We want to sell a cordless robot that cleans the floor of a home pool by itself. It's for people with small above-ground or plain flat-bottomed pools who won't pay for a big tracked cleaner, so cost matters a lot. Plan on 50,000 a year. You drop it in, it works through a flat floor of up to 70 m² and 2.5 m deep, and it runs 2 hours on a charge. It should pick up leaves and also sand down to 0.2 mm. Give it room for 1.5 litres of dirt, up to 1.7 kg wet, and don't let that fall back out when the robot is lifted.

Many of our buyers are older, so it has to come out of the water with one hand and be emptied without tools. Keep it under 4 kg empty and within 340 x 310 x 200 mm, so it fits the shelf box. It lives in chlorinated water and lies in the sun between runs. It has to be IP68 at pool depth. Children will play around it: a small child's finger (IEC 61032 probe 19, 5.6 mm across) must not get in from outside to anything that a motor turns, and it has to stop by itself when it's out of the water.

Charging is with the adapter we already buy: 12.6 V, 1.8 A, with a 5.5 x 2.1 mm barrel plug. A flat battery should be full again within 4 hours. How it moves, how it finds its way, how it's made and who makes it are all up to you.

The designer's answer:

**What the brief comes down to**

- Depth: 2.5 m of water is 25 kPa on everything that must stay dry.
- Lifting out: I allow 3.4 kg of robot, 1.7 kg of dirt and about 2 kg of water that hasn't drained yet. That is 7.1 kg or 70 N, doubled to 140 N for a jerk.
- Energy: 2 hours from a pack that a 12.6 V adapter can fill, so three lithium-ion cells in series.
- Cost: few motors and few shafts through a sealed wall.

**Moving and cleaning with one stream**

1. *The pump's jet drives the robot.* Driven wheels would add gearmotors and wet shaft seals, and the pump would still be needed. I estimate 95 L/min, still to be tested. Through about 1,050 mm² of outlet slots that leaves at 1.5 m/s, so thrust is at most 1.58 kg/s x 1.5 = 2.4 N, before flap and nozzle take their share. Drag at 0.3 m/s on 0.038 m² of front, with a coefficient of 1, is 0.5 x 1000 x 0.038 x 0.09 = 1.7 N. The rest is for wheels and brushes.

2. *Two pumps lie back to back and run one at a time.* At a wall an accelerometer feels the stop and the controller changes pumps. The alternative is one upright pump with a diverter. A pump is 77 mm long from motor to duct face. Above a filter whose top is at 68 mm it reaches 145 mm, and a 47 mm high outlet brings that to 192 mm before walls and battery, against a limit of 200. Lying down, both pumps sit on an axis 137 mm up with the battery beneath them.

3. *A flap closes each outlet.* The idle pump's flap is sucked onto its seat, so water has to come in through the floor.

4. *Dirt stops before the propeller.* A filter behind the pump would send leaves through a 0.7 mm tip gap. So the tub takes the dirt, a flat 180 µm mesh covers it, and the pumps draw from above. Between the frame's ribs the mesh has about 0.05 m², so water reaches it at 0.03 m/s. Clogged, at 20 mbar, the filter is pushed up with about 140 N; 22 deck ribs and four feet of the pod hold it down.

**Finding its way without a steering motor**

5. Four free 45 mm wheels stand in a diamond: one at each end, one at each side. The high jet presses the leading wheel down, so that one steers. Each end fork turns ±15° by hand in 2.5° clicks. One click gives 127.5 / tan 2.5° = 2.9 m radius. With one fork straight and the other a click over, the runs should zigzag. A powered rudder would need another sealed shaft.

6. The fork's pivot stands over the axle, so the floor can't swing it. A pawl moulded on the fork holds the click.

**One dry pod**

7. Motors, battery and boards share one PC-ABS pod with 3.5 mm walls, and no cable goes to the tub. The 3 mm gasket sits in a 2.4 mm groove, a 20% squeeze, under ten screws. Each motor cap has a 2 mm O-ring in a 1.6 mm gap and a double-lip shaft seal.

8. The pod displaces about 0.9 L and the plastics weigh next to nothing in water, so little is left to hold the wheels down against a jet 137 mm up. Two steel bars of 66 x 40 x 12 mm add 0.25 kg each. They lie low in the tub, in welded cells that keep them dry.

9. Each pump has a brushed 12 V motor with the propeller straight on its shaft. At 2 A it gives 0.023 x (2 - 0.3) = 0.039 N m; propeller and seal need about 0.03. The motor's own ball bearing takes the thrust. There is no gearbox, brake or encoder.

10. The pack is 11.1 V, 5 Ah: 55.5 Wh / 22 W = 2.5 h.

11. Two stainless electrodes under the pod stop the pumps in air. Outlet slots are 5 mm wide against the 5.6 mm probe, and 18 bars round each propeller's intake leave gaps no wider.

**Opening, emptying, charging**

12. The top lifts off the tub after two sprung latches are swung out. Their hooks lap the tub's ledge by about 3.5 mm. The tub with its gear (about 1.3 kg), dirt and water hang on them: 5 kg, or 25 N each, 50 N with a jerk.

13. The handle is part of the hood, at the tail. With the nose as pivot, the rear pair of hood screws takes 140 x 265/180 = 206 N, or 103 N each. That needs a pull test.

14. The charge socket is under the pod, behind a silicone cap that a filter rib keeps in. It can be reached only with the top off, so charging prompts the owner to empty the tub.

15. Silicone flaps on raised inlet necks keep dirt in. Two floor drains behind the same 180 µm cloth let the water out.

**Making 50,000 a year**

- Hood, deck, tub, nozzles, ducts, outlet flaps, wheel carriers and the tub's small frames, bars and covers: injection-moulded ASA, for the sun. The tub needs no slide, the hood one.
- Pod, lid, motor caps, latches: moulded PC-ABS. The battery cover is a V0 grade.
- Propellers and latch brackets: moulded PP-GF30, for stiffness in water.
- Wheels and forks: moulded acetal, which slides well and gives the pawl its spring. Snap axles: PA6.
- Filter frame: PP moulded over the polyester mesh, so no dirt can pass between them.
- Soft flaps: die-cut from silicone sheet. Gasket, button seal and charge cap: pressed silicone.
- Panel: die-cut PC sheet. Button and lens: moulded PC.
- Ballast: sawn and coated steel bar. Electrodes: cold-headed 316.
- Bought: motors, pack, shaft seals, O-rings, charge socket, connectors, pins, stainless thread-forming screws.

**Wires**

Battery and motor leads are 20 AWG, sensor and button leads 26 AWG, each on a keyed plug. Motor and button leads have a loop, so the pod's body can be held beside its lid while they are plugged in. A fence on the lid keeps them off the gasket.

**Order of assembly and service**

1. Lid: pot the electrodes, fit socket and cap, then battery, cover and main board.
2. Body: weld the lens in, fit button seal and board, push in both pump units. Two shared screws fix each duct and its motor cap to the pod. Hang the outlet flaps.
3. Lay the gasket, plug the body's leads in, screw the lid on, leak-test the pod.
4. Deck: latches and pod from below, then rear nozzle, button, hood, front nozzle, panel.
5. Tub: ballast and welded covers, drain cloths, soft flaps, brushes, forks and wheels.
6. Lay in the filter and press the top down until it latches.

Owners reach the filter, tub and wheels. The battery is a workshop job, behind the pod's ten screws and the four that hang it on the deck.

**Check against the brief**

- Size: met, 302 x 274 x 178 mm on its wheels against 340 x 310 x 200 mm; bristles hanging free add 2 to 3 mm in height.
- Mass: met, 3.4 kg against 4 kg.
- Dirt volume: met. A 200 x 240 x 40 mm block fits between the floor's rounded edge and the filter: 1.9 L. Pockets and ballast take about 0.3 L of it, leaving 1.6 L. Strips of 20 x 160 x 40 mm at its two sides add 0.2 L after the wheel wells: 1.8 L against 1.5 L.
- 1.7 kg wet, lifted with one hand: to be tested, at the latches and rear hood screws and, in deep water, on a pole. At 2.5 m the handle lies 2.3 m under the surface, so a hook that fits a pool pole has to come in the box, at the cost of one more part; it isn't in the model yet. A 3.6 m pole leaves 3.6 - 2.3 = 1.3 m above the water to hold; the owner has to have the pole, and whether we may count on that is a question for you. It may not reach the middle of a large floor, so the controller ends each run at a wall: after 2 hours, or with about two minutes left in the pack, the pump runs on until the accelerometer feels the next stop. Hauling it up by the pole with one hand has to be tried.
- Leaves: to be tested, through inlet mouths of 74 x 14 mm.
- Sand of 0.2 mm: to be tested. The 180 µm mesh holds it, and the frame laps its ledge by 2 mm, 1.6 mm when pushed to one side, but suction may lift the frame's edge a little between the ribs that hold it down; if sand gets by, the deck needs more of them.
- Dirt stays in when lifted: to be tested.
- Emptying without tools: met, as two latches open by hand and the filter lifts out by its finger tabs.
- 2 hours: met. 11.1 V x 5 Ah / 22 W = 2.5 h, which leaves half an hour for an ageing pack and for charging that ends at 12.4 V. With 4 Ah cells the sum would come out at exactly 2.0 h, with no reserve, so I accept a slightly dearer pack.
- Recharge in 4 hours: to be tested. 5 Ah / 1.8 A is 2.8 h, and the current tapers at the end.
- Adapter plug: the socket is the right 5.5 x 2.1 mm, but the plug's grip must also enter the 14 mm collar round it; measure that on your adapter before release.
- 70 m²: to be tested. Two 80 mm inlets at 0.3 m/s sweep about 345 m² in 2 hours, five times the floor, but the path is not planned.
- IP68 at 2.5 m: to be tested. The shaft seals are the parts that wear.
- Finger probe: met with the robot closed, by the 5 mm slots at the outlets and the filter above the inlets. With the top off, the guard bars round the propellers' intakes keep it out, with gaps of 4.9 mm at most. Ten bars instead of 18 would leave up to 11 mm, and only the dry electrodes would keep the pumps still. The bars' inner ends are free, so pressing the probe between them has to be tried (if they spread, the motor cap's flange must get seats for their ends), and the flow has to be measured with them.
- Stops out of water: to be tested, as a wet film may bridge the electrodes; the controller's threshold must tell film from pool.
- Chlorine and sun: to be tested; in chlorine, acetal and the 304 latch springs are the ones to watch. In the sun, the PC-ABS latches and the PC panel, button and lens need UV-stable grades, and the pack's temperature has to be measured.
- Cost: not costed; quotes for 50,000 a year are needed before release.

Trade-offs I accept: a 42 mm strip between the inlets is cleaned only on another pass; if the 70 m² test leaves stripes, the inlets must be widened. Four rigid wheels rock on an uneven floor. The hood has no gasket, so I estimate 160 mm² of leaks against 2,070 mm² of inlets.

design.py (build123d, millimetres) builds the pieces and their assembly, and ends with product, the parts list, where each made piece names the folder of its shop programs. Its other words: bodies: what moves as one, the first standing still; joins: how the copies of a body hold; joints: a tree, each at 0 in the pose drawn; after: joints that move first; holds_by: the pair that keeps a setting, or hand, or load; stops: copies that meet at the end of a range; followers: pushed along until they touch; rolls: how it runs on the floor; springs: their two ends; cables: drawn only; order: each copy with the way it comes from, and how far; show: about six seconds of the product at work; comes_out: pulls right out; along: threaded on before the wire is fixed; bends: pressed aside as the other moves; limbs: a latch, tab or flap that bends as part of its piece; carries: the load of its use; yearly: how many are made in a year; spec: the ratings, loads, sizes and flows of such a product; drives: what moves each axis; tools: tool points with their payload. Part 1 of 3:

FILE: design.py
"""Cordless pool floor cleaner: two opposed propeller pumps in a sealed pod, over a filter and a debris tub on four free wheels."""

import functools
import math
from itertools import accumulate, pairwise

from build123d import *


# Mouldings and their screws
WALL, HOOD_WALL, THIN_WALL, RIB, DRAFT, PIN_DRAFT = 3.5, 3, 2.5, 1.8, 1, 0.6
SMALL, SCREW, BIG = 2.2, 2.9, 3.5  # thread-forming screws
PILOT = {SMALL: 1.75, SCREW: 2.3, BIG: 2.8}
CLEAR = {SMALL: 2.7, SCREW: 3.2, BIG: 3.9}
BOSS = {SMALL: 4.6, SCREW: 6, BIG: 7}
VENT_D = 2
PIN_SEAT = 1.97  # for a grooved pin that measures 2.15 over its ridges
WELD_RIDGE = 0.4  # energy director; a welded piece is drawn standing on it, before the horn melts it flat

# Tub and deck share one rounded-square plan
HALF_W, HALF_L, FULLNESS, FLOOR_FULLNESS = 132.5, 151, 3.5, 4.3
FLOOR, SPLIT, BAND, LIP, LIP_PLAY = 9, 70, 3, 1.2, 0.25
TUB_ROWS = [(15, 27, FLOOR), (10.5, 20.5, 9.8), (7.2, 15, 12), (4.8, 10.8, 16), (3.2, 7.4, 22), (2, 4.2, 31), (1.1, 2.1, 43),
            (0.5, 0.8, 56), (0, 0, SPLIT)]  # how far the side and the end lie inside the rim, at z
UNDER = FLOOR - 4  # pockets are sized here, below the floor
END_POCKET, END_POCKET_Y, END_POCKET_TOP = (45, 60, 1.5), 131, 53
FINGER_RECESS, FINGER_X, LEDGE = (20, 74, 1.5), 135.3, 52
WELL, WELL_TOP = (23.4, 49, 2), 47
INLET, INLET_AT, INLET_TOP, INLET_MOUTH = (80, 18, 3), (-61, -52), 36, (74, 14, 3)
INLET_BAY, INLET_BAR_Y = (54, 18, 3), -35.5
DRAIN, DRAIN_AT, DRAIN_TOP, DRAIN_BAR_Y = (60, 38, 3), (50, -48), 17, -37.5
GRILLE_SLOT, GRILLE_PITCH, GRILLE_COUNT, GRILLE_AT = (6, 16, 1), 8, 6, (DRAIN_AT[0], -54)
SCREEN, SCREEN_WINDOW, SCREEN_SCREWS = (78, 25, 3), (47, 16, 1), 68  # filter cloth over each drain keeps the sand in
SOFT_FLAP_T, SOFT_FLAP_L, SOFT_FLAP_HEEL, SOFT_FLAP_SQUEEZE = 1, 34, 6.5, 0.15
INLET_FLAP_W, DRAIN_FLAP_W = 84, 56
BAR, BAR_T, BAR_SCREWS, BAR_SPACER = (50, 8, 2), 2.2, 40, 5
BALLAST, BALLAST_X, CELL_WALL, CELL_RIM, COVER_T = (66, 40, 12), 46, 2.6, 1.5, 2  # each bar lies dry in a cell that is welded shut
FILTER_Z, FILTER_H, FILTER_PLAY, MESH_T = 63, 5, 0.4, 0.3
FILTER_GAP, FILTER_LEDGE, FILTER_FLANGE = 3.2, 5.2, 13  # inside the rim: the frame's edge, the ledge's edge and the frame's opening
FILTER_RIBS, FILTER_RIB_W, FILTER_RIB_H = (31, 36), 3, 4.5  # pitch across and along
SIDE_RIB_AT, END_RIB_AT, CORNER_RIB_AT, CORNER_RIB_ANGLE = (127, 62), (55, 145), (104.5, 120.2), 41  # ribs that hold the filter
HOLD_DOWNS = [(127, 20), (119, 98)]  # further ribs of the deck keep the filter's edge on its ledge against the suction

SHOULDER = (123.3, 144, 143, 3.05)  # half width, reach to the front and the rear, fullness
SHOULDER_Z = (95, 103, 104)  # at the nose, the middle and the tail
CROWN, CROWN_Y = (96, 92, 106, 2.4), 30  # the flat top of the deck, and its middle
CROWN_Z, CROWN_FALL = 113, 0.035  # its height at y = 0, and its fall to the rear
DISH_R, DISH_Y, DISH_Z = 800, 98, 106.6  # a shallow hollow under the handle
DECK_RIBS_Y, DECK_RIBS_X, DECK_RIB_Z = (-92, -45, 40, 84, 112), (-56, 56), 92
DECK_VENTS = [(80, -115.5), (96, 96)]
POD_OPENING, DUCT_OPENING, DUCT_OPENING_Y = (140, 96, 22), (100, 177, 8), -9.5
POSTS = [(60, -68, 155.5), (97, -25, 114), (66, 56, 155.5)]  # where the hood's bosses seat
POST_D, POST_SOCKET = 13, 1.2

# Hood: a leaning wall round a scooped roof, with a bevelled rim between them
HOOD_FOOT, HOOD_HEAD, HOOD_TOP, HOOD_BEVEL, HOOD_RIM, HOOD_SEAM = 100, 180, 177.1, (2.9, 4.2), 1, 0.05
HOOD_PLAN = [((0, -124), (0, -91.5)), ((36, -121), (30, -89.5)), ((60, -113), (52, -84)), ((78, -101), (67, -75)),
             ((93, -83), (79, -61)), ((104, -61), (89, -44)), ((112, -35), (96, -24)), ((117, -8), (100, -5)),
             ((115.5, 4), (98, 5)), ((108, 13), (94, 14)), ((101, 26), (92, 27)), ((95, 46), (90.5, 47)),
             ((88.5, 70), (84.5, 70)), ((78, 99), (73.5, 98)), ((65, 124), (61, 120)), ((49, 141), (46, 135)),
             ((27, 151), (25.5, 143.7)), ((0, 154), (0, 146.5))]  # each point at the foot and at the head
HOOD_STEPS = [0, *accumulate(math.dist(a[0], b[0]) for a, b in pairwise(HOOD_PLAN))]
ROOF_Z = (175.5, 172.5, 167.5, 159.5, 149.5, 139.5, 129.5, 121.5, 115.5, 97)
ROOF_ROWS = {-132: (33, 46, 56, 62, 67, 72, 79, 89, 103, 150),
             -75: (39, 53, 63.5, 71, 77, 82, 88.5, 98, 110, 152),
             -17: (44, 60, 71.5, 81, 87.5, 92, 98.5, 106.5, 117, 154),
             42: (47, 62, 74.5, 85.5, 92.5, 97, 102.5, 110.5, 120, 156),
             101: (45, 59, 71, 82, 89, 94, 100, 109, 119, 156),
             160: (40, 52, 63, 73, 81, 87, 94, 104, 114, 154)}  # half widths at these heights, by y
GRIP = [(0, 86, 175.5), (22, 86, 175.3), (42, 86, 174), (51, 89, 172.8), (53.5, 98, 172.3), (50, 113, 173), (40, 125, 174),
        (22, 132, 175.3), (0, 133.5, 175.5)]  # the hand hole, under its bevel
GRIP_NARROWS, GRIP_CLOSES = 0.88, 2.5  # at the hood's foot: its width as a share, and each end's way in
SKIRT_EDGE = [(66.5, 100), (69, 112), (74, 126), (85, 141), (100, 152.5), (124, 161.5), (175, 171)]  # (y, z)
FIN_EDGE = [(92, 100), (92.2, 114), (94.5, 130), (99, 140.5), (108, 151), (126, 160), (175, 172)]
BULKHEAD = ((46, 89.5), (92, 59))  # slanted wall from the hand hole to the skirt
HANDLE_RIBS_Y, HANDLE_RIBS_X = (94, 104, 114), range(-36, 37, 9)
JAMB_W, JAMB_TOP, JAMB_FACE = 102, 160, (89.5, 87.5)  # a flat panel on each side of the rear nozzle: its y at the foot and at the top
GUSSETS = [(67, 87, 145), (75, 80.5, 139.5), (80, 74, 132)]  # the inner lower corner of each step inside the skirts
PANEL, PANEL_Y, PANEL_Z, PANEL_T = (61, 134, 5), -7.5, 174.5, 0.5
BUTTON_D, BUTTON_Y, BUTTON_TOP = 19.4, -13, 177.3
BUTTON_TRAVEL, BUTTON_FLOAT, BUTTON_FLANGE_D, SWITCH_GAP = 1, 0.6, 22.6, 0.1  # the switch clicks at about 0.55 and the seal's pad takes the rest
LENS, LENS_Y, LENS_TOP = (20, 25.5, 9.9), 23, 176.2
HOOD_VENTS = [(44.5, -76), (44.5, 69.5)]

# Wheels and brushes
WHEEL_D, WHEEL_W, HUB_D, HUB_W, TREAD_RIBS, TREAD_RIB_H = 45, 14.5, 11, 16, 8, 0.25
SPOKES, SPOKE_W, WEB_WINDOWS = 4, 12, (10, 17.5)
AXLE_D, AXLE_TIP_D, AXLE_Z, AXLE_Y, MID_X, MID_AXLE_L = 6, 5, WHEEL_D / 2, 127.5, 104, 22
FORK_W, FORK_GAP, FORK_LEG, FORK_LEG_T, FORK_STEP, FORK_PLATE, FORK_NOSE = 29, 16.6, (21, 9.5), 4, 1.8, 26, 16  # a leg: its length at the top, its radius at the axle
STOP_RIB, STOP_RIB_X, STOP_RIB_H = (2, 13, 0), 15, 20
# Steering. Each fork turns about the middle of its wheel, so the floor can't swing it, and a pawl holds it at the click where a hand has set it.
# The jet presses the leading wheel down, and that one steers: 0 runs straight, one click bends the run to a radius of about 3 m, two to half of that.
# With the front fork at 0 and the rear one a click over, the runs zigzag across the pool; small pools take more clicks
SWIVEL, CLICK, CLICK_R, CLICK_H, FORK_POST, FORK_COLLAR, FORK_TAIL = 15, 2.5, 24, 0.45, 9, 58, 18.5
PAWL_R, PAWL_T, PAWL_PRELOAD, PAWL_ROOT, PAWL_NOSE = 23, 2.3, 0.2, (-25, -19), 17  # outer radius and thickness; root and nose in degrees from the fork's tail
CARRIER, CARRIER_Z, CARRIER_FOOT, CARRIER_CHEEK, CARRIER_SCREWS = (22, 68, 3), 15, 9.5, (46.6, 6), 59
MID_AXLE_BORE = AXLE_D + 0.15  # the pin slips in, and the tub's well keeps it there
BRUSH_AT, TUFTS, TUFT_PITCH, TUFT_ROOT, TUFT_TIP, TUFT_SET = (-72, -73), 20, 4.45, 1.8, 4, 4
BRUSH_BACK, BRUSH_Z, BRUSH_RAIL_Z, BRUSH_SCREWS, BRUSH_EAR_Y = (90, 16, 2), 15.5, 9.5, 56, -8.5

# Latches, drawn for the +x side
LATCH_X, LATCH_T, LATCH_TOP_L, LATCH_FOOT_L, LATCH_FOOT, LATCH_TOP = 137, 2.7, 103, 80, 42.5, 73.5
HINGE_X, HINGE_Z, KNUCKLE_R, KNUCKLE_L, LATCH_PIN, LATCH_SWING = 130.5, 71.3, 2.5, 24, (2, 30), 25
HOOK_X, HOOK_L, HOOK_PLAY, HOOK_RIBS, HOOK_RIB_TOP = 128.3, 60, 0.5, (-26, -18, 18, 26), 55
HINGE_PLAY, TAIL_STOP_Z = 0.2, 82
TAIL_X, TAIL_TOP, SPRING_Z, SPRING_SEAT_X, PEG_D = 122, 84.3, 80, 98, 5.6
SPRING_D, SPRING_WIRE, SPRING_FREE, SPRING_COILS = 8, 0.9, 31, 8
BRACKET_W, BRACKET_TOP, BRACKET_SCREW = 30.6, 88, (115.5, 20)

# Pumps, drawn along z from the robot's middle with y up
PUMP_Z = 137
MOTOR_D, MOTOR_L, MOTOR_FACE, MOTOR_BOSS, MOTOR_SCREWS = 35.8, 50, 54, (13, 4.5), 25
SHAFT_D, SHAFT_FLAT, SHAFT_END, TERMINAL = 3.175, 1.1, 76, (10, 7)
SEAL_D, SEAL_H = 10, 4  # housing 10 H8 to ISO 6194; the seal is sold 0.2 larger and is drawn as it sits
SCREW_RING, SCREW_RING_SEAT = (3.5, 1), (5.7, 0.75)  # an O-ring under each motor screw's flange
CAP_D, CAP_SEAT, CAP_NOSE, CAP_FLANGE_D, CAP_SCREWS, RING_CORD = 41, 49, 57, 54, 60, 2
PROP_D, PROP_HUB_D, PROP_Z, PROP_NUT_Z, PROP_TOP, BLADES, BLADE_T = 48, 12, 64.6, 71, 74.5, 3, 1.8
DUCT_MOUTH, DUCT_FACE, DUCT_PLATE, THROAT, TIP_GAP = 66, 78, (96, 55, 6), (62, 31, 4), 0.7
GUARD_ANGLES = [21 + 17.25 * k for k in range(9)]  # bars round the intake, less than 5 apart, stop the same finger when the top is off
THROAT_SLOT, THROAT_BAR_W, THROAT_BARS, THROAT_TIES = 5, 1.5, 4, 16  # the outlet's slots stop a small child's finger (IEC 61032 probe 19, 5.6 across)
# Outlets, in the pumps' frame
NOZZLE_BORE, NOZZLE_UP, NOZZLE_WALL, NOZZLE_RIM, NOZZLE_PROUD, NOZZLE_BLEND = (73.4, 47, 7), 1.5, 1.8, (80.5, 54, 10.5), 1.4, 1
BARB_X, BARB_W, BARB_Z = 20, 6, 114.4
REAR_NOZZLE, REAR_NOZZLE_UP, REAR_NOZZLE_FACE, REAR_NOZZLE_SCREWS, APRON = (80, 57, 6), -0.3, 90, 88, 3
FLAP_DISH, FLAP_BLEND, FLAP_RIM, FLAP_FACE, FLAP_T, FLAP_SWING = (64, 34, 5), 3, (69, 38.5, 8), 84.3, 1.8, 80
FLAP_AXIS, LUG_X, LUG_W, LUG_R, EAR_W, FLAP_PIN = (20.5, 80.2), 11.5, 5, 2.8, 4, (2, 10)

# Sealed pod and what it holds
POD, POD_FLOOR, POD_SPLIT, POD_TOP, POD_FLANGE, POD_FLANGE_T = (112, 78, 14), 79, 100, 168, 13.5, 4
POD_SCREWS = [(sx * x, sy * y) for x, y in ((42, 48.5), (65.5, 25)) for sx in (1, -1) for sy in (1, -1)] + [(65.5, 0), (-65.5, 0)]
POD_EARS, POD_RIBS = (152, 44), (-12.5, 12.5)
FENCE_T, FENCE_H, POD_PEG_D, POD_PEG_AT = 1.3, 3.5, 4, (58, 41)  # the lid's fence pilots it and keeps the wires off the gasket; one peg clocks it
GROOVE_AT, GROOVE_W, GROOVE_H, GASKET_W, GASKET_H = 3.3, 3.4, 2.4, 2.2, 3
BATTERY, PAD, PAD_T, PAD_FITTED = (74, 66, 23), (64, 56, 4), 1.5, 1
BATTERY_Z = POD_FLOOR + WALL + PAD_FITTED
BATTERY_COVER_Z = BATTERY_Z + BATTERY[2] + PAD_FITTED
BOARD, BOARD_Z, BOARD_T, BOARD_SCREWS = (96, 66, 3), 112, 1.6, (84, 56)
KEY_BOARD, KEY_BOARD_AT, KEY_BOARD_Z = (56, 60, 3), (-11, 5), 159
KEY_BOARD_SCREWS = [(x, y) for x in (-12.5, 12.5) for y in (BUTTON_Y, 30)]
SWITCH_H, BUTTON_PAD, BUTTON_SEAL_D = 2.5, 1, 18.4
SOCKET_X, SOCKET_COLLAR, SOCKET_RING, SOCKET_RING_SEAT = 45.5, (14, 9.3), (8, 1.5), (11.8, 1.15)  # the filter's rib, just under the cap, keeps it in the collar
BUNG_L, BUNG_WALL, BUNG_GRIP, BUNG_FLANGE_T, TETHER_T, TETHER_AT = 4.6, 1.5, 0.3, 1.8, 1.2, (-27, 18)
ELECTRODES, ELECTRODE, POTTING_CUP = [(-46, -10), (-46, 10)], (3, 12, 5.5, 1.5), (6.6, 5)
# Plug families: pitch, length beyond the outer pins, width, height of the socket, height when mated
PLUG_SIZES = {"VH": (3.96, 3.9, 8.5, 9.4, 16.5), "XH": (2.5, 4.9, 5.8, 7, 9.8), "PH": (2, 3.9, 4.5, 6, 8)}
PLUGS = {"battery": ("VH", 3, (39, 15)), "charge": ("XH", 2, (41, 0)), "front motor": ("VH", 2, (39, -14)),
         "rear motor": ("VH", 2, (-39, 14)), "electrodes": ("PH", 2, (-41, 0)), "keys": ("PH", 5, (-41, -14))}
KEY_PLUG_AT, POWER_PIN_D = (-32, -12), 1.7

ENDS = [Rot(0, 0, 0), Rot(0, 0, 180)]
FRONT_PUMP = Pos(0, 0, PUMP_Z) * Rot(90, 0, 0)
PUMPS = [end * FRONT_PUMP for end in ENDS]


def grown(size, by):
    """A diameter, or a (width, length, corner radius), larger all round."""
    return (size[0] + 2 * by, size[1] + 2 * by, max(size[2] + by, 0.2) if size[2] else 0) if isinstance(size, tuple) else size + 2 * by


def outline(size, z):
    with BuildSketch(Plane.XY.offset(z)) as sketch:
        if not isinstance(size, tuple):
            Circle(size / 2)
        elif size[2]:
            RectangleRounded(*size)
        else:
            Rectangle(*size[:2])
    return sketch.sketch.face().outer_wire()


def prism(size, z0, z1, draft=DRAFT):
    """That outline at z0, narrowing by the draft on its way to z1."""
    if not draft:
        return Solid.extrude(Face(outline(size, z0)), (0, 0, z1 - z0))
    return Solid.make_loft([outline(size, z0), outline(grown(size, -abs(z1 - z0) * math.tan(math.radians(draft))), z1)], ruled=True)


def pad(size, z0, z1, places=((0, 0),), draft=DRAFT, mode=Mode.ADD):
    """A drafted boss, rib or plate at each place."""
    solid = prism(size, z0, z1, draft)
    with Locations(*places):
        add(solid, mode=mode)


def pocket(size, z0, z1, places=((0, 0),), draft=DRAFT):
    pad(size, z0, z1, places, draft, Mode.SUBTRACT)


def turned(profile, places=((0, 0),), mode=Mode.ADD):
    """A (radius, z) profile revolved about z at each place."""
    solid = Solid.revolve(Face(Wire.make_polygon([(r, 0, z) for r, z in profile])), 360, Axis.Z)
    with Locations(*places):
        add(solid, mode=mode)


def bore(d, z0, z1, places=((0, 0),), lead=0.4, mode=Mode.SUBTRACT, draft=0.0):
    """A hole from z0 to z1 with a lead-in at z0; with draft, d is its size half way."""
    taper = (abs(z1 - z0) - lead) / 2 * math.tan(math.radians(draft))
    turned([(0, z0), (d / 2 + taper + lead, z0), (d / 2 + taper, z0 + math.copysign(lead, z1 - z0)), (d / 2 - taper, z1), (0, z1)], places, mode)


def pilot(screw, z0, z1, places=((0, 0),), mode=Mode.SUBTRACT):
    """The cored hole that a screw forms its thread in."""
    bore(PILOT[screw], z0, z1, places, 0.3, mode, PIN_DRAFT)


def weld_ridge(size, z):
    """An energy director that hangs from z along that outline."""
    with BuildPart() as ridge:
        pad(grown(size, 0.47), z, z - WELD_RIDGE, draft=40)
        pocket(grown(size, -0.47), z, z - WELD_RIDGE, draft=-40)
    return ridge.part


def polar(r, angle):
    """The point at that radius, turned from +y toward +x."""
    return r * math.sin(math.radians(angle)), r * math.cos(math.radians(angle))


def pair(across, at=(0, 0), along=0):
    return [(at[0] + s * across / 2, at[1] + s * along / 2) for s in (-1, 1)]


def four(across, along):
    return pair(across, (0, -along / 2)) + pair(across, (0, along / 2))


def both_ends(*places):
    return [(s * x, s * y) for s in (1, -1) for x, y in places]


def both_sides(*places):
    return [(s * x, y) for x, y in places for s in (1, -1)]


# The sculpted bodies. Each takes an inset: 0 gives the outside, a wall's thickness the room within.

def half_spline(points, side=1, steps=None):
    points = [Vector(side * x, y, z) for x, y, z in points]
    steps = steps or [0, *accumulate((b - a).length for a, b in pairwise(points))]
    ways = [Vector(points[1].X / steps[1], 0, 0), Vector(-points[-2].X / (steps[-1] - steps[-2]), 0, 0)]
    return Edge.make_spline(points, ways, parameters=steps, scale=False)


def mirrored_wire(half, steps=None):
    """A smooth closed outline through the points of its +x half, from the nose to the tail."""
    return Wire([half_spline(half, side, steps) for side in (1, -1)])


def plan_points(half_w, front, rear, fullness, middle=0, count=16):
    """The +x half of a superellipse."""
    points = []
    for k in range(count + 1):
        sin, cos = math.sin(k * math.pi / count), math.cos(k * math.pi / count)
        r = (abs(sin) ** fullness + abs(cos) ** fullness) ** (-1 / fullness)
        points.append((round(half_w * r * sin, 6), middle - (front if cos > 0 else rear) * r * cos))
    return points


PLAN_STEPS = [0, *accumulate(math.dist(a, b) for a, b in pairwise(plan_points(HALF_W, HALF_L, HALF_L, FULLNESS)))]


def rim(inset, z, end_inset=None, fullness=FULLNESS):
    reach = HALF_L - (inset if end_inset is None else end_inset)
    return mirrored_wire([(x, y, z) for x, y in plan_points(HALF_W - inset, reach, reach, fullness)], PLAN_STEPS)


def rim_plate(inset, z0, z1, lean=0.0):
    return Solid.make_loft([rim(inset, z0), rim(inset + lean, z1)], ruled=True)


def moved_in(points, by):
    """A half outline that runs anticlockwise from the centreline to the centreline, moved inward."""
    ring = [Vector(-points[1][0], points[1][1]), *(Vector(p[0], p[1]) for p in points), Vector(-points[-2][0], points[-2][1])]
    ways = [((b - a).normalized() + (c - b).normalized()).normalized() for a, b, c in zip(ring, ring[1:], ring[2:])]
    return [(p.X - by * way.Y, p.Y + by * way.X) for p, way in zip(ring[1:], ways)]


@functools.cache
def tub_bowl(inset):
    profile, rows = Edge.make_spline([Vector(row) for row in TUB_ROWS]), []
    for k in range(17):
        (side, end, z), way = profile @ (k / 16), profile % (k / 16)
        steep = math.atan2(way.Z, -(way.X + way.Y) / 2) if k < 16 else math.pi / 2
        fullness = FULLNESS + (FLOOR_FULLNESS - FULLNESS) * math.tanh(end / 14)
        rows.append(rim(side + inset * math.sin(steep), z + inset * (math.cos(steep) if k else 1), end + inset * math.sin(steep), fullness))
    return Solid.make_loft(rows)


@functools.cache
def tub_form(inset):
    with BuildPart() as pockets:
        for size, top, at in ((END_POCKET, END_POCKET_TOP, (0, END_POCKET_Y)), (FINGER_RECESS, LEDGE, (FINGER_X, 0)),
                              (WELL, WELL_TOP, (MID_X, 0)), (grown(CARRIER, 1), CARRIER_Z, (MID_X, 0)),
                              (INLET, INLET_TOP - WALL, INLET_AT), (INLET_BAY, INLET_TOP - WALL, (INLET_AT[0], INLET_BAR_Y - 3)),
                              (DRAIN, DRAIN_TOP, DRAIN_AT), (grown(BRUSH_BACK, 0.5), BRUSH_Z, (BRUSH_AT[0], BRUSH_AT[1] + BRUSH_BACK_Y))):
            pad(grown(size, inset), UNDER, top + inset, both_ends(at))
    return tub_bowl(inset) - pockets.part


@functools.cache
def deck_dome(inset, foot=SPLIT):
    nose, mid, tail = SHOULDER_Z
    height = lambda t: mid + (tail - nose) / 2 * t + ((tail + nose) / 2 - mid) * t * t
    edge = [(x, y, height(y / SHOULDER[1]) - 0.85 * inset) for x, y in plan_points(*(v - 0.75 * inset for v in SHOULDER[:3]), SHOULDER[3])]
    crown = [(x, y, CROWN_Z - CROWN_FALL * y - inset) for x, y in plan_points(*(v - 0.2 * inset for v in CROWN[:3]), CROWN[3], CROWN_Y)]
    dome = Solid.make_loft([rim(inset, foot), rim(inset + 0.1, SPLIT + BAND), mirrored_wire(edge, PLAN_STEPS), mirrored_wire(crown, PLAN_STEPS)], ruled=True)
    return dome - Solid.make_sphere(DISH_R + inset, Plane((0, DISH_Y, DISH_Z + DISH_R), x_dir=(0, 0, 1), z_dir=(1, 0, 0)))


@functools.cache
def deck_form(inset):
    with BuildPart() as form:
        add(deck_dome(inset, SPLIT - inset))
        for x, y, z in POSTS:
            pad(POST_D - 1.5 * inset, z + POST_SOCKET - 1.25 * inset, HOOD_FOOT, both_sides((x, y)), -DRAFT)
    return form.part


def hood_plans(inset):
    return [[(x, y, z) for x, y in moved_in(plan, 1.04 * inset)] for plan, z in zip(zip(*HOOD_PLAN), (HOOD_FOOT, HOOD_HEAD))]


@functools.cache
def hood_wall(inset):
    return Solid.make_loft([mirrored_wire(plan, HOOD_STEPS) for plan in hood_plans(inset)], ruled=True)


@functools.cache
def hood_roof(inset):
    steps, sections = [0, 3, 3.9, 4.7, 5.5, 6.3, 7.1, 8, 9.1, 10.3, 13.4], []
    for y, widths in ROOF_ROWS.items():
        half = [(widths[-1], ROOF_Z[-1] - inset), *moved_in([(0, 0), *zip(widths[::-1], ROOF_Z[::-1]), (0, HOOD_TOP)], inset)[2:]]
        points = [Vector(x, y, z) for x, z in half] + [Vector(-x, y, z) for x, z in half[-2::-1]]
        arch = Edge.make_spline(points, parameters=steps + [2 * steps[-1] - s for s in steps[-2::-1]])
        base = [points[-1], Vector(-widths[-1], y, SPLIT), Vector(widths[-1], y, SPLIT), points[0]]
        sections.append(Wire([arch, *(Edge.make_line(a, b) for a, b in pairwise(base))]))
    return Solid.make_loft(sections)


EAVE_STEPS = [a + (b - a) * t for a, b in pairwise(HOOD_STEPS) for t in (0, 0.5)] + HOOD_STEPS[-1:]


def hood_rim():
    """Rings of points: the wall's foot, the bevel's lower edge, its ridge, and the step from there down into the roof."""
    foot = half_spline(hood_plans(0)[0], 1, HOOD_STEPS).geom_adaptor()
    low, high = (half_spline(plan, 1, HOOD_STEPS).geom_adaptor() for plan in hood_plans(HOOD_BEVEL[0]))
    roof = max(hood_roof(-HOOD_RIM).faces(), key=lambda face: face.area * face.center().Z)
    rows = []
    for s in EAVE_STEPS:
        rise = Vector(high.Value(s)) - Vector(low.Value(s))
        ridge, up = roof.find_intersection_points(Axis(Vector(low.Value(s)), rise))[0]
        up *= math.copysign(1, up.Z)
        out = (Vector(low.DN(s, 1)) + Vector(high.DN(s, 1))).cross(rise).normalized()
        along = up.cross(out).normalized()
        down, across = along.cross(out), up.cross(along)
        rows.append((Vector(foot.Value(s)), ridge + out * HOOD_BEVEL[0] + down * HOOD_BEVEL[1], ridge, ridge + across * 2.2 - up * 2 * HOOD_RIM))
    return [[tuple(p) for p in ring] for ring in zip(*rows)]


@functools.cache
def hood_dome(inset):
    if inset:
        return hood_wall(inset) & hood_roof(inset)
    rings = hood_rim()
    level = lambda ring, by, z: mirrored_wire([(x, y, z) for x, y in moved_in(ring, by)], EAVE_STEPS)
    with BuildPart() as dome:
        add(Solid.make_loft([level(rings[2], 0.5, HOOD_FOOT + 1), level(rings[2], 0.5, HOOD_HEAD)], ruled=True))
        add(hood_roof(0), mode=Mode.INTERSECT)
        add(Solid.make_loft([*(mirrored_wire(ring, EAVE_STEPS) for ring in rings), level(rings[3], 1, HOOD_FOOT + 3)], ruled=True))
    return dome.part


@functools.cache
def hand_hole(outset):
    """The funnel that runs from the bevelled hand hole down to the deck."""
    steps = [0, *accumulate(math.dist(a, b) for a, b in pairwise(GRIP))]
    front, rear = GRIP[0][1], GRIP[-1][1]
    foot = [(x * GRIP_NARROWS, y + GRIP_CLOSES * (front + rear - 2 * y) / (rear - front)) for x, y, z in GRIP]
    bevel = 4 if not outset else outset + 2
    rings = [[(x, y, HOOD_FOOT + 2) for x, y in moved_in(foot, -outset)],
             [(x, y, p[2]) for (x, y), p in zip(moved_in(GRIP, -outset), GRIP)],
             [(x, y, p[2] + 5) for (x, y), p in zip(moved_in(GRIP, -bevel), GRIP)],
             [(x, y, HOOD_HEAD + 25) for x, y in moved_in(GRIP, -bevel - 1)]]
    return Solid.make_loft([mirrored_wire(ring, steps) for ring in rings], ruled=True)


def behind(edge, shift=0.0):
    """All that lies behind and below an edge of the side view."""
    curve = [Vector(-160, y - shift, z + shift) for y, z in edge]
    corners = [curve[-1], Vector(-160, curve[-1].Y, SPLIT), Vector(-160, curve[0].Y, SPLIT), curve[0]]
    return Solid.extrude(Face(Wire([Edge.make_spline(curve), *(Edge.make_line(a, b) for a, b in pairwise(corners))])), (320, 0, 0))


# Tub and what is fitted to it

BRUSH_BACK_Y = 2.2 - BRUSH_BACK[1] / 2
INLET_SCREWS = pair(BAR_SCREWS, (INLET_AT[0], INLET_BAR_Y))
DRAIN_SCREWS = pair(BAR_SCREWS, (DRAIN_AT[0], DRAIN_BAR_Y))
BRUSH_HOLES = pair(BRUSH_SCREWS, (BRUSH_AT[0], BRUSH_AT[1] + BRUSH_EAR_Y))
CARRIER_HOLES = pair(0, (MID_X, 0), CARRIER_SCREWS)
SCREEN_HOLES, SCREEN_Z = pair(SCREEN_SCREWS, GRILLE_AT), DRAIN_TOP + WALL
BALLAST_TOP, CELL = FLOOR + WALL + BALLAST[2], (BALLAST[0] + 0.6, BALLAST[1] + 0.6, 0.3)
HINGE_NOTCH = (16, BRACKET_W + 2 * HINGE_PLAY, 0)
FORK_TOP, FORK_BRIDGE = END_POCKET_TOP - 0.5, 2.8


def filter_ribs(z0, z1):
    """Fourteen ribs round the rim, which taper from z0 to z1."""
    with BuildPart() as ribs:
        pad((9, 2.2, 0), z0, z1, four(*(2 * v for v in SIDE_RIB_AT)), 0.5)
        pad((2.2, 10, 0), z0, z1, four(*(2 * v for v in END_RIB_AT)) + both_ends((0, END_RIB_AT[1])), 0.5)
        pad((10, 2.2, 0), z0, z1, [Pos(x, y) * Rot(0, 0, math.copysign(CORNER_RIB_ANGLE, x * y)) for x, y in four(*(2 * v for v in CORNER_RIB_AT))], 0.5)
    return ribs.part


def click_sector():
    """The notches that a fork's pawl clicks into, about the fork's pivot."""
    count = round(2 * SWIVEL / CLICK) + 1
    teeth = [(CLICK_R - CLICK_H * (k % 2), PAWL_NOSE + k * CLICK / 2) for k in range(-count, count + 1)]
    rings = []
    for z, lean in ((END_POCKET_TOP + 1, 0), (FORK_TOP - FORK_BRIDGE, 0.05)):
        points = [polar(r + lean, angle) for r, angle in teeth]
        corners = [(points[-1][0] + 1 - lean, CLICK_R + WALL), (points[0][0] - 1 + lean, CLICK_R + WALL)]
        rings.append(Wire.make_polygon([(x, y, z) for x, y in points + corners]))
    hollow = Pos(*polar(CLICK_R + 2.8, PAWL_NOSE + 7)) * prism((3.6, 2.2, 0.8), FORK_TOP - FORK_BRIDGE, END_POCKET_TOP + 1)  # keeps the wall even
    return Solid.make_loft(rings, ruled=True) - hollow


def make_tub():
    pivots, cells = both_ends((0, AXLE_Y)), both_ends((BALLAST_X, 0))
    from_below = [(x, y, z) for holes, z in ((DRAIN_SCREWS, DRAIN_TOP), (BRUSH_HOLES, BRUSH_Z), (CARRIER_HOLES, CARRIER_Z)) for x, y in both_ends(*holes)]
    slots = [(GRILLE_AT[0] + (k - (GRILLE_COUNT - 1) / 2) * GRILLE_PITCH, GRILLE_AT[1]) for k in range(GRILLE_COUNT)]
    with BuildPart() as fittings:
        pad(grown(CELL, CELL_WALL), FLOOR + WALL - 1, BALLAST_TOP + CELL_RIM, cells)  # ballast cells
        pocket(CELL, FLOOR + WALL - 1, BALLAST_TOP + CELL_RIM, cells, -DRAFT)
        pad(FORK_POST + 5.5, END_POCKET_TOP + 1, FORK_COLLAR, pivots)  # fork bearings, their stops and their notches
        pad(STOP_RIB, END_POCKET_TOP + 1, END_POCKET_TOP - STOP_RIB_H, four(2 * STOP_RIB_X + STOP_RIB[0], 2 * (AXLE_Y - FORK_TAIL - 2)), 0.6)
        add([end * Pos(0, -AXLE_Y) * click_sector() for end in ENDS])
        pad(BOSS[SCREW], INLET_TOP - 2, INLET_TOP - 9, both_ends(*INLET_SCREWS))
        pad(BOSS[SCREW] + 0.4, FLOOR + WALL - 1, SCREEN_Z, both_ends(*SCREEN_HOLES))
        pad(BOSS[SCREW] + 0.4, 1, 10.5, from_below)
        add(rim_plate(LIP + LIP_PLAY, SPLIT - 1, SPLIT + BAND - 0.35, 0.1))  # tongue
    with BuildPart() as holes:
        bore(FORK_POST + 0.2, END_POCKET_TOP, FORK_COLLAR, pivots, mode=Mode.ADD, draft=PIN_DRAFT)
        pilot(SCREW, INLET_TOP, INLET_TOP - 7.5, both_ends(*INLET_SCREWS), mode=Mode.ADD)
        pilot(SCREW, SCREEN_Z, FLOOR + WALL, both_ends(*SCREEN_HOLES), mode=Mode.ADD)
        pilot(SCREW, 0, 8.5, from_below, mode=Mode.ADD)
        pad(INLET_MOUTH, INLET_TOP - WALL - 0.5, INLET_TOP + 1, both_ends(INLET_AT))
        pad(GRILLE_SLOT, DRAIN_TOP - 0.5, SCREEN_Z + 0.5, both_ends(*slots), -DRAFT)
        pad(HINGE_NOTCH, HINGE_Z - KNUCKLE_R - HINGE_PLAY, SPLIT + BAND + 1, both_ends((HINGE_X, 0)), -DRAFT)
    with BuildPart() as tub:
        add(tub_form(0))
        add((tub_form(WALL) & rim_plate(FILTER_LEDGE, FILTER_Z, FLOOR, 0.6)) - filter_ribs(FLOOR + 5, FILTER_Z), mode=Mode.SUBTRACT)
        add(fittings.part)
        add(rim_plate(FILTER_GAP - FILTER_PLAY, FILTER_Z, SPLIT + BAND, -0.15), mode=Mode.SUBTRACT)  # leaves the ledge that the filter's edge seals on
        add(holes.part, mode=Mode.SUBTRACT)
    return tub.part


def soft_flap(width):
    """A silicone flap, with its origin between its two holes."""
    with BuildPart() as flap:
        with BuildSketch():
            with Locations((0, SOFT_FLAP_HEEL - SOFT_FLAP_L / 2)):
                RectangleRounded(width, SOFT_FLAP_L, 4)
            with Locations(*pair(BAR_SCREWS)):
                Circle(BAR_SPACER / 2 + 0.1, mode=Mode.SUBTRACT)
        extrude(amount=SOFT_FLAP_T)
    return flap.part


def make_inlet_flap():
    return soft_flap(INLET_FLAP_W)


def make_drain_flap():
    return soft_flap(DRAIN_FLAP_W)


def make_drain_mesh():
    with BuildPart() as mesh:
        with BuildSketch():
            RectangleRounded(*SCREEN)
            with Locations(*pair(SCREEN_SCREWS)):
                Circle(CLEAR[SCREW] / 2, mode=Mode.SUBTRACT)
        extrude(amount=MESH_T)
    return mesh.part


def make_drain_frame():
    with BuildPart() as frame:
        pad(SCREEN, 0, THIN_WALL)
        pocket(SCREEN_WINDOW, 0, THIN_WALL, draft=-DRAFT)
        pocket(CLEAR[SCREW], 0, THIN_WALL, pair(SCREEN_SCREWS), 0)
    return frame.part


BAR_Z = SOFT_FLAP_T - SOFT_FLAP_SQUEEZE


def make_flap_bar():
    with BuildPart() as bar:
        pad(BAR, BAR_Z, BAR_Z + BAR_T)
        pad(BAR_SPACER, BAR_Z, 0, pair(BAR_SCREWS))  # they limit the squeeze on the flap
        pocket(CLEAR[SCREW], 0, BAR_Z + BAR_T, pair(BAR_SCREWS), 0)
    return bar.part


def make_ballast():
    with BuildPart() as ballast:
        with BuildSketch(Plane.YZ):
            RectangleRounded(BALLAST[1], BALLAST[2], 0.5)
        extrude(amount=BALLAST[0] / 2, both=True)
    return ballast.part


BALLAST_COVER, BALLAST_COVER_Z = grown(CELL, CELL_WALL), BALLAST_TOP + CELL_RIM + WELD_RIDGE


def make_ballast_cover():
    spigot = (*CELL[:2], 3)
    with BuildPart() as cover:
        pad(BALLAST_COVER, 0, COVER_T)
        pad(spigot, 0, -CELL_RIM)
        pocket(grown(spigot, -1.4), 0, -CELL_RIM, draft=-DRAFT)
        add(weld_ridge(grown(CELL, CELL_WALL / 2), 0))
        add(weld_ridge(grown(spigot, -0.7), -CELL_RIM))  # it melts against the bar and keeps it from sliding
    return cover.part


def make_wheel():
    tread, half = WHEEL_D / 2 - TREAD_RIB_H, WHEEL_W / 2
    section = [(AXLE_D / 2 + 0.2, 0), (AXLE_D / 2 + 0.28, HUB_W / 2 - 0.4), (AXLE_D / 2 + 0.7, HUB_W / 2), (HUB_D / 2, HUB_W / 2), (HUB_D / 2 + 0.2, 1.1),
               (tread - 2.2, 1.1), (tread - 1.9, half), (tread - 0.6, half), (tread - 0.1, half - 0.5), (tread, 0)]
    with BuildPart() as wheel:
        turned(section + [(r, -z) for r, z in section[-2:0:-1]])
        with BuildSketch():
            Circle(WEB_WINDOWS[1])
            Circle(WEB_WINDOWS[0], mode=Mode.SUBTRACT)
            with PolarLocations(0, SPOKES // 2, angular_range=180):
                Rectangle(WHEEL_D, SPOKE_W, mode=Mode.SUBTRACT)
            fillet(vertices(), 1.2)
        extrude(amount=2, both=True, mode=Mode.SUBTRACT)
        for k in range(TREAD_RIBS):  # staggered tread ribs
            pad(1.2, 0, (half - 1) * (-1) ** k, [Rot(0, 0, 360 * k / TREAD_RIBS) * Pos(WHEEL_D / 2 - 0.6, 0)], 0.8)
    return wheel.part


FORK_WEB = FORK_W / 2 - 3.1  # outer face of a leg's web


def axle_hole(side):
    """The axle's head lies on the -x leg, and its thinner tip snaps through the other."""
    with BuildPart() as hole:
        bore((AXLE_TIP_D if side > 0 else AXLE_D) + 0.15, FORK_W / 2, FORK_GAP / 2 - 1, [Pos(0, 0, AXLE_Z) * Rot(0, 90 * side, 0)], 0.3, Mode.ADD, PIN_DRAFT)
    return hole.part


def fork_leg(inset, top):
    """A leg's outline, seen along the axle."""
    half, r = FORK_LEG[0] / 2 - inset, FORK_LEG[1] - inset
    with BuildSketch(Plane.YZ) as leg:
        with Locations((0, AXLE_Z)):
            Circle(r)
        Polygon((-r, AXLE_Z), (r, AXLE_Z), (half, top), (-half, top), align=None)
    return leg.sketch


def pawl():
    """A curved spring finger on the fork's tail. It is drawn free, with its nose as far into the notch as it presses."""
    (heel, root), tip, inner = PAWL_ROOT, PAWL_NOSE + CLICK, PAWL_R - PAWL_T
    flank = CLICK / 2 * (CLICK_R - PAWL_R) / CLICK_H * 0.8
    with BuildSketch(Plane.XY.offset(FORK_TOP)) as finger:
        with BuildLine():
            RadiusArc(polar(PAWL_R, heel), polar(PAWL_R, PAWL_NOSE - flank), PAWL_R)
            Polyline(polar(PAWL_R, PAWL_NOSE - flank), polar(CLICK_R + PAWL_PRELOAD, PAWL_NOSE), polar(PAWL_R, PAWL_NOSE + flank), polar(inner, tip))
            RadiusArc(polar(inner, tip), polar(inner, root), -inner)
            Polyline(polar(inner, root), polar(FORK_TAIL - 1, root), polar(FORK_TAIL - 1, heel - 4), polar(PAWL_R, heel))
        make_face()
    return finger.sketch


def make_fork():
    shoulder, swivel = FORK_TOP - FORK_BRIDGE, math.radians(SWIVEL)
    tail_w = 2 * (STOP_RIB_X - FORK_TAIL * math.sin(swivel)) / math.cos(swivel)  # its corners meet the stops
    with BuildPart() as cheeks:  # a step inside each leg, and two ribs over the wheel
        extrude(fork_leg(FORK_STEP, shoulder), FORK_WEB - 0.5, both=True)
        pocket((FORK_GAP - 0.5, 60, 0), shoulder - THIN_WALL, FLOOR, draft=-0.6)
        pocket((FORK_GAP - 1.5, FORK_LEG[0] - 8, 0), shoulder - THIN_WALL, shoulder)
    with BuildPart() as fork:
        extrude(fork_leg(0, shoulder), FORK_W / 2, both=True)
        pocket((FORK_W - 2 * FORK_LEG_T - 0.4, 60, 0), shoulder, FLOOR, draft=-0.6)
        add(cheeks.part)
        with BuildSketch(Plane.YZ, mode=Mode.PRIVATE) as hollow:  # each leg is a channel, with a boss for the axle
            add(Plane.YZ.to_local_coords(fork_leg(2.2, shoulder - 1.2)))
            with Locations((0, AXLE_Z)):
                Circle(5.7, mode=Mode.SUBTRACT)
        for side in (1, -1):
            extrude(hollow.sketch.moved(Pos(side * FORK_WEB, 0, 0)), 4, dir=(side, 0, 0), mode=Mode.SUBTRACT)
        with BuildSketch(Plane.XY.offset(FORK_TOP)):  # top plate and tail
            with Locations((0, -FORK_NOSE)):
                RectangleRounded(FORK_PLATE, FORK_NOSE + FORK_LEG[0] / 2 + 2.5, 2, align=(Align.CENTER, Align.MIN))
            Rectangle(tail_w, FORK_TAIL, align=(Align.CENTER, Align.MIN))
        extrude(amount=-FORK_BRIDGE)
        extrude(pawl(), FORK_BRIDGE, dir=(0, 0, -1))
        turned([(0, FORK_TOP), (7, FORK_TOP), (7, END_POCKET_TOP), (FORK_POST / 2, END_POCKET_TOP), (FORK_POST / 2 - 0.05, FORK_COLLAR - 0.2),
                (FORK_POST / 2 - 0.45, FORK_COLLAR + 0.2), (0, FORK_COLLAR + 0.2)])
        pilot(BIG, FORK_COLLAR + 0.2, shoulder)
        for side in (1, -1):
            add(axle_hole(side), mode=Mode.SUBTRACT)
    return fork.part


def make_snap_axle():
    r, tip, grip, step = AXLE_D / 2, AXLE_TIP_D / 2, FORK_W + 0.3, (FORK_W + FORK_GAP) / 2 - 0.6
    with BuildPart() as axle:
        turned([(0, -2), (5, -2), (5.5, -1.5), (5.5, 0), (r, 0), (r, step), (tip, step + 0.3), (tip, grip), (r, grip), (r, grip + 0.6),
                (tip - 0.5, grip + 3.4), (0, grip + 3.4)])
        with Locations((0, 0, grip + 3.4)):
            Box(1.6, 10, 19, mode=Mode.SUBTRACT)  # slit between the two barbs; it ends where the load comes in
        with Locations((0, 3.6, grip + 2), (0, -3.6, grip + 2)):
            Box(10, 3.6, 4, mode=Mode.SUBTRACT)  # flats let the barbs pass
        with Locations((0, 2.8, 11), (0, -2.8, 11)):
            Box(1.8, 4, 19, mode=Mode.SUBTRACT)  # flutes keep the walls even and let sand out
    return axle.part


CARRIER_SEAT = CARRIER_Z - THIN_WALL  # where its screws bear


def carrier_channel():
    """The room between the two rails under the carrier."""
    return prism((FORK_GAP + 0.4, 2 * CARRIER[1], 0), CARRIER_SEAT, CARRIER_FOOT, -DRAFT)


def make_wheel_carrier():
    half, high = CARRIER_CHEEK[0] / 2, CARRIER_CHEEK[1]
    with BuildPart() as carrier:  # each cheek and its rail are one beam, which spans the well and bears on the tub at both ends
        with BuildSketch(Plane.YZ):
            Polygon((-half - 0.2, CARRIER_Z), (half + 0.2, CARRIER_Z), (half, CARRIER_Z + high), (4, AXLE_Z + 6.5), (-4, AXLE_Z + 6.5), (-half, CARRIER_Z + high), align=None)
        extrude(amount=CARRIER[0], both=True)
        pad((80, 80, 0), CARRIER_FOOT, CARRIER_Z, draft=0)
        pad(CARRIER, CARRIER_FOOT, WELL_TOP, draft=0.6, mode=Mode.INTERSECT)
        add(carrier_channel(), mode=Mode.SUBTRACT)
        pocket((FORK_GAP - 0.2, WHEEL_D + 3, 0.5), CARRIER_SEAT, WELL_TOP, draft=-0.6)
        pocket(CLEAR[SCREW], CARRIER_SEAT, CARRIER_Z, pair(0, along=CARRIER_SCREWS), 0)
        bore(MID_AXLE_BORE, CARRIER[0] / 2, 0, [Pos(0, 0, AXLE_Z) * Rot(0, turn, 0) for turn in (90, -90)])
    return carrier.part


TUFT_PLACES = [((k - (TUFTS - 1) / 2) * TUFT_PITCH, 0) for k in range(TUFTS)]


def make_brush_back():
    with BuildPart() as back:
        pad(BRUSH_BACK, BRUSH_Z, BRUSH_Z - 2, [(0, BRUSH_BACK_Y)])
        pad((BRUSH_BACK[0] - 0.4, 4, 1.8), BRUSH_Z - 2, BRUSH_RAIL_Z)
        pocket(TUFT_ROOT, BRUSH_RAIL_Z, BRUSH_RAIL_Z + TUFT_SET, TUFT_PLACES, PIN_DRAFT)
        pocket(CLEAR[SCREW], BRUSH_Z, BRUSH_Z - 2, pair(BRUSH_SCREWS, (0, BRUSH_EAR_Y)), 0)
    return back.part


def make_tuft():
    tip = 0.2
    with BuildPart() as tuft:
        turned([(0, tip), (TUFT_TIP / 2, tip), (TUFT_ROOT / 2, BRUSH_RAIL_Z - 1), (TUFT_ROOT / 2, BRUSH_RAIL_Z + TUFT_SET), (0, BRUSH_RAIL_Z + TUFT_SET)])
    return tuft.part


MESH_INSET = FILTER_GAP + 4


def make_filter_mesh():
    with BuildPart() as mesh:
        extrude(Face(rim(MESH_INSET, 0)), MESH_T, dir=(0, 0, 1))
    return mesh.part


def make_filter_frame():
    with BuildPart() as frame:
        add(rim_plate(FILTER_GAP, 0, FILTER_H, 0.1))
        add(rim_plate(FILTER_GAP + 2.2, 2.3, FILTER_H + 1, -0.1), mode=Mode.SUBTRACT)
        add(rim_plate(FILTER_FLANGE, -1, 3, -0.1), mode=Mode.SUBTRACT)
        with BuildPart(mode=Mode.PRIVATE) as grid:
            pad((FILTER_RIB_W, 2 * HALF_L, 0), 0, FILTER_RIB_H, [(k * FILTER_RIBS[0], 0) for k in range(-3, 4)])
            pad((2 * HALF_W, FILTER_RIB_W, 0), 0, FILTER_RIB_H, [(0, k * FILTER_RIBS[1]) for k in range(-3, 4)])
            add(rim_plate(FILTER_GAP + 1, -1, FILTER_H), mode=Mode.INTERSECT)
        add(grid.part)
        pad((THIN_WALL, 24, 1), 2, FILTER_H + 9, pair(0, along=5 * FILTER_RIBS[1]))  # finger tabs
        add(make_filter_mesh(), mode=Mode.SUBTRACT)
    return frame.part


# Deck, latches and hood

BRACKET_HOLES = pair(0, (BRACKET_SCREW[0], 0), 2 * BRACKET_SCREW[1])

def make_deck():
    with BuildPart() as deck:
        add(deck_form(0))
        add(deck_form(WALL), mode=Mode.SUBTRACT)
        add(rim_plate(LIP - 0.03, SPLIT - 1, SPLIT + BAND + 0.1, 0.1), mode=Mode.SUBTRACT)  # rebate for the tub's tongue
        with BuildPart(mode=Mode.PRIVATE) as inner:
            pad((2 * HALF_W, RIB + 0.6, 0), CROWN_Z + 3, DECK_RIB_Z, [(0, y) for y in DECK_RIBS_Y], PIN_DRAFT)  # stiffeners
            pad((RIB + 0.6, 2 * HALF_L, 0), CROWN_Z + 3, DECK_RIB_Z, [(x, 0) for x in DECK_RIBS_X], PIN_DRAFT)
            pocket((POD_EARS[0] + 14, 2 * DECK_RIBS_Y[3] - 3, 0), DECK_RIB_Z - 1, POD_TOP, draft=-DRAFT)
            add(filter_ribs(HOOD_FOOT + 5, FILTER_Z + FILTER_H))
            pad((9, 2.2, 0), HOOD_FOOT + 5, FILTER_Z + FILTER_H, both_ends(*both_sides(*HOLD_DOWNS)), 0.5)
            pad((4, RIB + 0.6, 0), TAIL_STOP_Z, BRACKET_TOP + 2, both_ends((TAIL_X + THIN_WALL + 2.22, 0)), -DRAFT)  # the shut latches rest on these
            add(rim_plate(LIP, SPLIT - 5, SPLIT + BAND + 0.5) - rim_plate(WALL + 0.3, SPLIT - 6, SPLIT + BAND + 1), mode=Mode.SUBTRACT)
            pad(BOSS[BIG], POD_SPLIT, POD_SPLIT + 20, four(*POD_EARS), -DRAFT)
            pad(BOSS[SCREW], BRACKET_TOP, BRACKET_TOP + 25, both_ends(*BRACKET_HOLES), -DRAFT)
            pad((1.6, 24, 0), BRACKET_TOP, BRACKET_TOP + 28, both_ends((SPRING_SEAT_X - 1.2, 0)), -0.5)  # heels for the latch brackets
            add(deck_dome(WALL / 2, SPLIT - 5), mode=Mode.INTERSECT)
        add(inner.part)
        pilot(BIG, POD_SPLIT, POD_SPLIT + 10, four(*POD_EARS))
        pilot(SCREW, BRACKET_TOP, BRACKET_TOP + 14.5, both_ends(*BRACKET_HOLES))
        pocket(POD_OPENING, POD_SPLIT + 2, POD_TOP, draft=-DRAFT)
        pocket(DUCT_OPENING, DECK_RIB_Z - 1, POD_TOP, [(0, DUCT_OPENING_Y)], -DRAFT)
        for x, y, z in POSTS:
            bore(BOSS[BIG] + 0.4, z + POST_SOCKET, z, both_sides((x, y)))
            pocket(CLEAR[BIG] + 0.1, z, z - WALL, both_sides((x, y)))
        pocket(HINGE_NOTCH, HINGE_Z + KNUCKLE_R + HINGE_PLAY, SPLIT - 1, both_ends((HINGE_X, 0)), -DRAFT)
        pocket((4, KNUCKLE_L + 0.6, 0), SPLIT - 1, HINGE_Z + KNUCKLE_R + 0.8, both_ends((HINGE_X + 1.8, 0)))  # room to swing; a blind slit shows over the latch
        pocket(VENT_D + 0.2, CROWN_Z, BRACKET_TOP, both_sides(*DECK_VENTS), PIN_DRAFT)
    return deck.part


LATCH_IN = LATCH_X - LATCH_T
HINGE_ENDS = [Pos(HINGE_X, 0, HINGE_Z) * Rot(turn, 0, 0) for turn in (90, -90)]


def knuckle_hole(end):
    with BuildPart() as hole:
        bore(LATCH_PIN[0] + 0.3, KNUCKLE_L / 2, 0, [end], 0.3, Mode.ADD, PIN_DRAFT)
    return hole.part


def make_latch():
    hook_z = LEDGE - HOOK_PLAY
    with BuildPart() as latch:
        with BuildSketch(Plane.XZ):
            Polygon((LATCH_IN, LATCH_FOOT), (LATCH_X - 0.6, LATCH_FOOT), (LATCH_X, LATCH_FOOT + 0.6), (LATCH_X, SPLIT), (LATCH_IN + 0.1, LATCH_TOP),
                    (LATCH_IN - 0.7, LATCH_TOP), (LATCH_IN - 0.7, SPLIT + 0.7), (LATCH_IN, SPLIT - 0.5), align=None)
        extrude(amount=LATCH_TOP_L, both=True)
        with BuildSketch(Plane.YZ.offset(HINGE_X)) as face:
            half = [(LATCH_FOOT_L / 2, LATCH_FOOT), (LATCH_TOP_L / 2, SPLIT), (LATCH_TOP_L / 2, LATCH_TOP + 1)]
            Polygon(*half, *((-y, z) for y, z in half[::-1]), align=None)
            fillet(face.vertices().group_by(Axis.Y)[0], 5)
        extrude(amount=10, mode=Mode.INTERSECT)
        with BuildSketch(Plane.XZ):  # knuckle, and the tail that the spring presses
            Polygon((HINGE_X, HINGE_Z - KNUCKLE_R), (LATCH_IN + 0.3, HINGE_Z - KNUCKLE_R - 0.05), (LATCH_IN - 0.7, LATCH_TOP), (HINGE_X, HINGE_Z + KNUCKLE_R),
                    (HINGE_X - 3, HINGE_Z + KNUCKLE_R + 0.05), (TAIL_X + THIN_WALL + 0.7, SPRING_Z - 3), (TAIL_X + THIN_WALL, TAIL_TOP - 0.1),
                    (TAIL_X, TAIL_TOP), (TAIL_X, SPRING_Z - 4.3), (HINGE_X - 1.5, HINGE_Z - 2), align=None)
            with Locations((HINGE_X, HINGE_Z)):
                Circle(KNUCKLE_R)
        extrude(amount=KNUCKLE_L / 2, both=True)
        add([knuckle_hole(end) for end in HINGE_ENDS], mode=Mode.SUBTRACT)
        pad(PEG_D, 0, 2.5, [Pos(TAIL_X, 0, SPRING_Z) * Rot(0, -90, 0)], 12)
        inward = Pos(LATCH_IN, 0, hook_z - 1) * Rot(0, -90, 0)
        with BuildPart(mode=Mode.PRIVATE) as hook:  # one slope runs from the latch's foot to the hook's tip, and leads it over the tub's rim
            pad((3, HOOK_L, 0), 0, 10, [inward], 0.6)
            pad((30, RIB, 0), 0, 10, [Pos(0, y, 0) * inward for y in HOOK_RIBS], 0.6)
            with BuildSketch(Plane.XZ):
                Polygon((LATCH_IN, LATCH_FOOT + 0.2), (LATCH_IN, HOOK_RIB_TOP), (LATCH_IN - 1.7, hook_z), (HOOK_X, hook_z - 0.05), (HOOK_X, hook_z - 0.6), align=None)
            extrude(amount=HOOK_L, both=True, mode=Mode.INTERSECT)
        add(hook.part)
    return latch.part


def make_latch_bracket():
    swing = math.radians(LATCH_SWING)
    stop_x = HINGE_X + (TAIL_X - HINGE_X) * math.cos(swing) - (TAIL_TOP - HINGE_Z) * math.sin(swing)
    back, foot = SPRING_SEAT_X - THIN_WALL, HINGE_Z - KNUCKLE_R
    with BuildPart() as bracket:
        with BuildSketch(Plane.XZ):
            Polygon((back, BRACKET_TOP), (back + 0.2, SPRING_Z - 5), (BRACKET_SCREW[0], foot), (HINGE_X, foot), (HINGE_X, HINGE_Z + KNUCKLE_R),
                    (HINGE_X - 3, HINGE_Z + KNUCKLE_R), (TAIL_X, BRACKET_TOP), align=None)
            with Locations((HINGE_X, HINGE_Z)):
                Circle(KNUCKLE_R)
        extrude(amount=BRACKET_W, both=True)
        pad((300, BRACKET_W + 0.3, 0), BRACKET_TOP, foot - 1, draft=0.6, mode=Mode.INTERSECT)
        pocket((60, KNUCKLE_L + 0.3, 0), BRACKET_TOP, foot - 1, [(SPRING_SEAT_X + 30.08, 0)], -0.6)
        pad((THIN_WALL, 4, 0), BRACKET_TOP, SPRING_Z - 2, pair(0, (stop_x - 1.2, 0), KNUCKLE_L - 2), 0.6)  # stops for the tail
        pad((8, 10, 2), BRACKET_TOP, BRACKET_TOP - THIN_WALL, pair(0, (BRACKET_SCREW[0], 0), 2 * BRACKET_SCREW[1] - 2))
        pocket(CLEAR[SCREW], BRACKET_TOP, BRACKET_TOP - THIN_WALL, BRACKET_HOLES, 0)
        pad(PEG_D, -0.5, 2.5, [Pos(SPRING_SEAT_X, 0, SPRING_Z) * Rot(0, 90, 0)], 12)
        bore(PIN_SEAT, BRACKET_W / 2, KNUCKLE_L / 2, HINGE_ENDS, 0.3)
    return bracket.part


def make_latch_spring():
    with BuildPart() as spring:
        with BuildSketch():
            Circle(SPRING_D / 2)
            Circle(SPRING_D / 2 - SPRING_WIRE, mode=Mode.SUBTRACT)
        extrude(amount=TAIL_X - SPRING_SEAT_X)
    return spring.part


WINDOW = grown(NOZZLE_BORE, NOZZLE_WALL + 0.3)


def rear_outline(outset, z, foot):
    """The rear nozzle's outline in its pump's frame, from its rounded top down to that foot; it widens with the draft of the hood's notch."""
    half, top = REAR_NOZZLE[0] / 2 + outset, REAR_NOZZLE_UP + REAR_NOZZLE[1] / 2 + outset
    wide = half + (top - foot) * math.tan(math.radians(PIN_DRAFT))
    with BuildSketch(Plane.XY.offset(z)) as sketch:
        Polygon((-wide, foot), (wide, foot), (half, top), (-half, top), align=None)
        fillet(sketch.vertices().group_by(Axis.Y)[-1], REAR_NOZZLE[2] + outset)
    return sketch.sketch.face().outer_wire()


def rear_notch():
    """It passes the nozzle by 0.1 to 0.2, so that the pumps draw next to nothing there."""
    return PUMPS[1] * Solid.extrude(Face(rear_outline(0.1, DUCT_FACE, HOOD_FOOT - PUMP_Z)), (0, 0, 16))


def panel_recess(outset):
    return Pos(0, PANEL_Y) * prism(grown(PANEL, 0.3 + 0.6 * outset), PANEL_Z - outset, HOOD_HEAD + 1, -35)
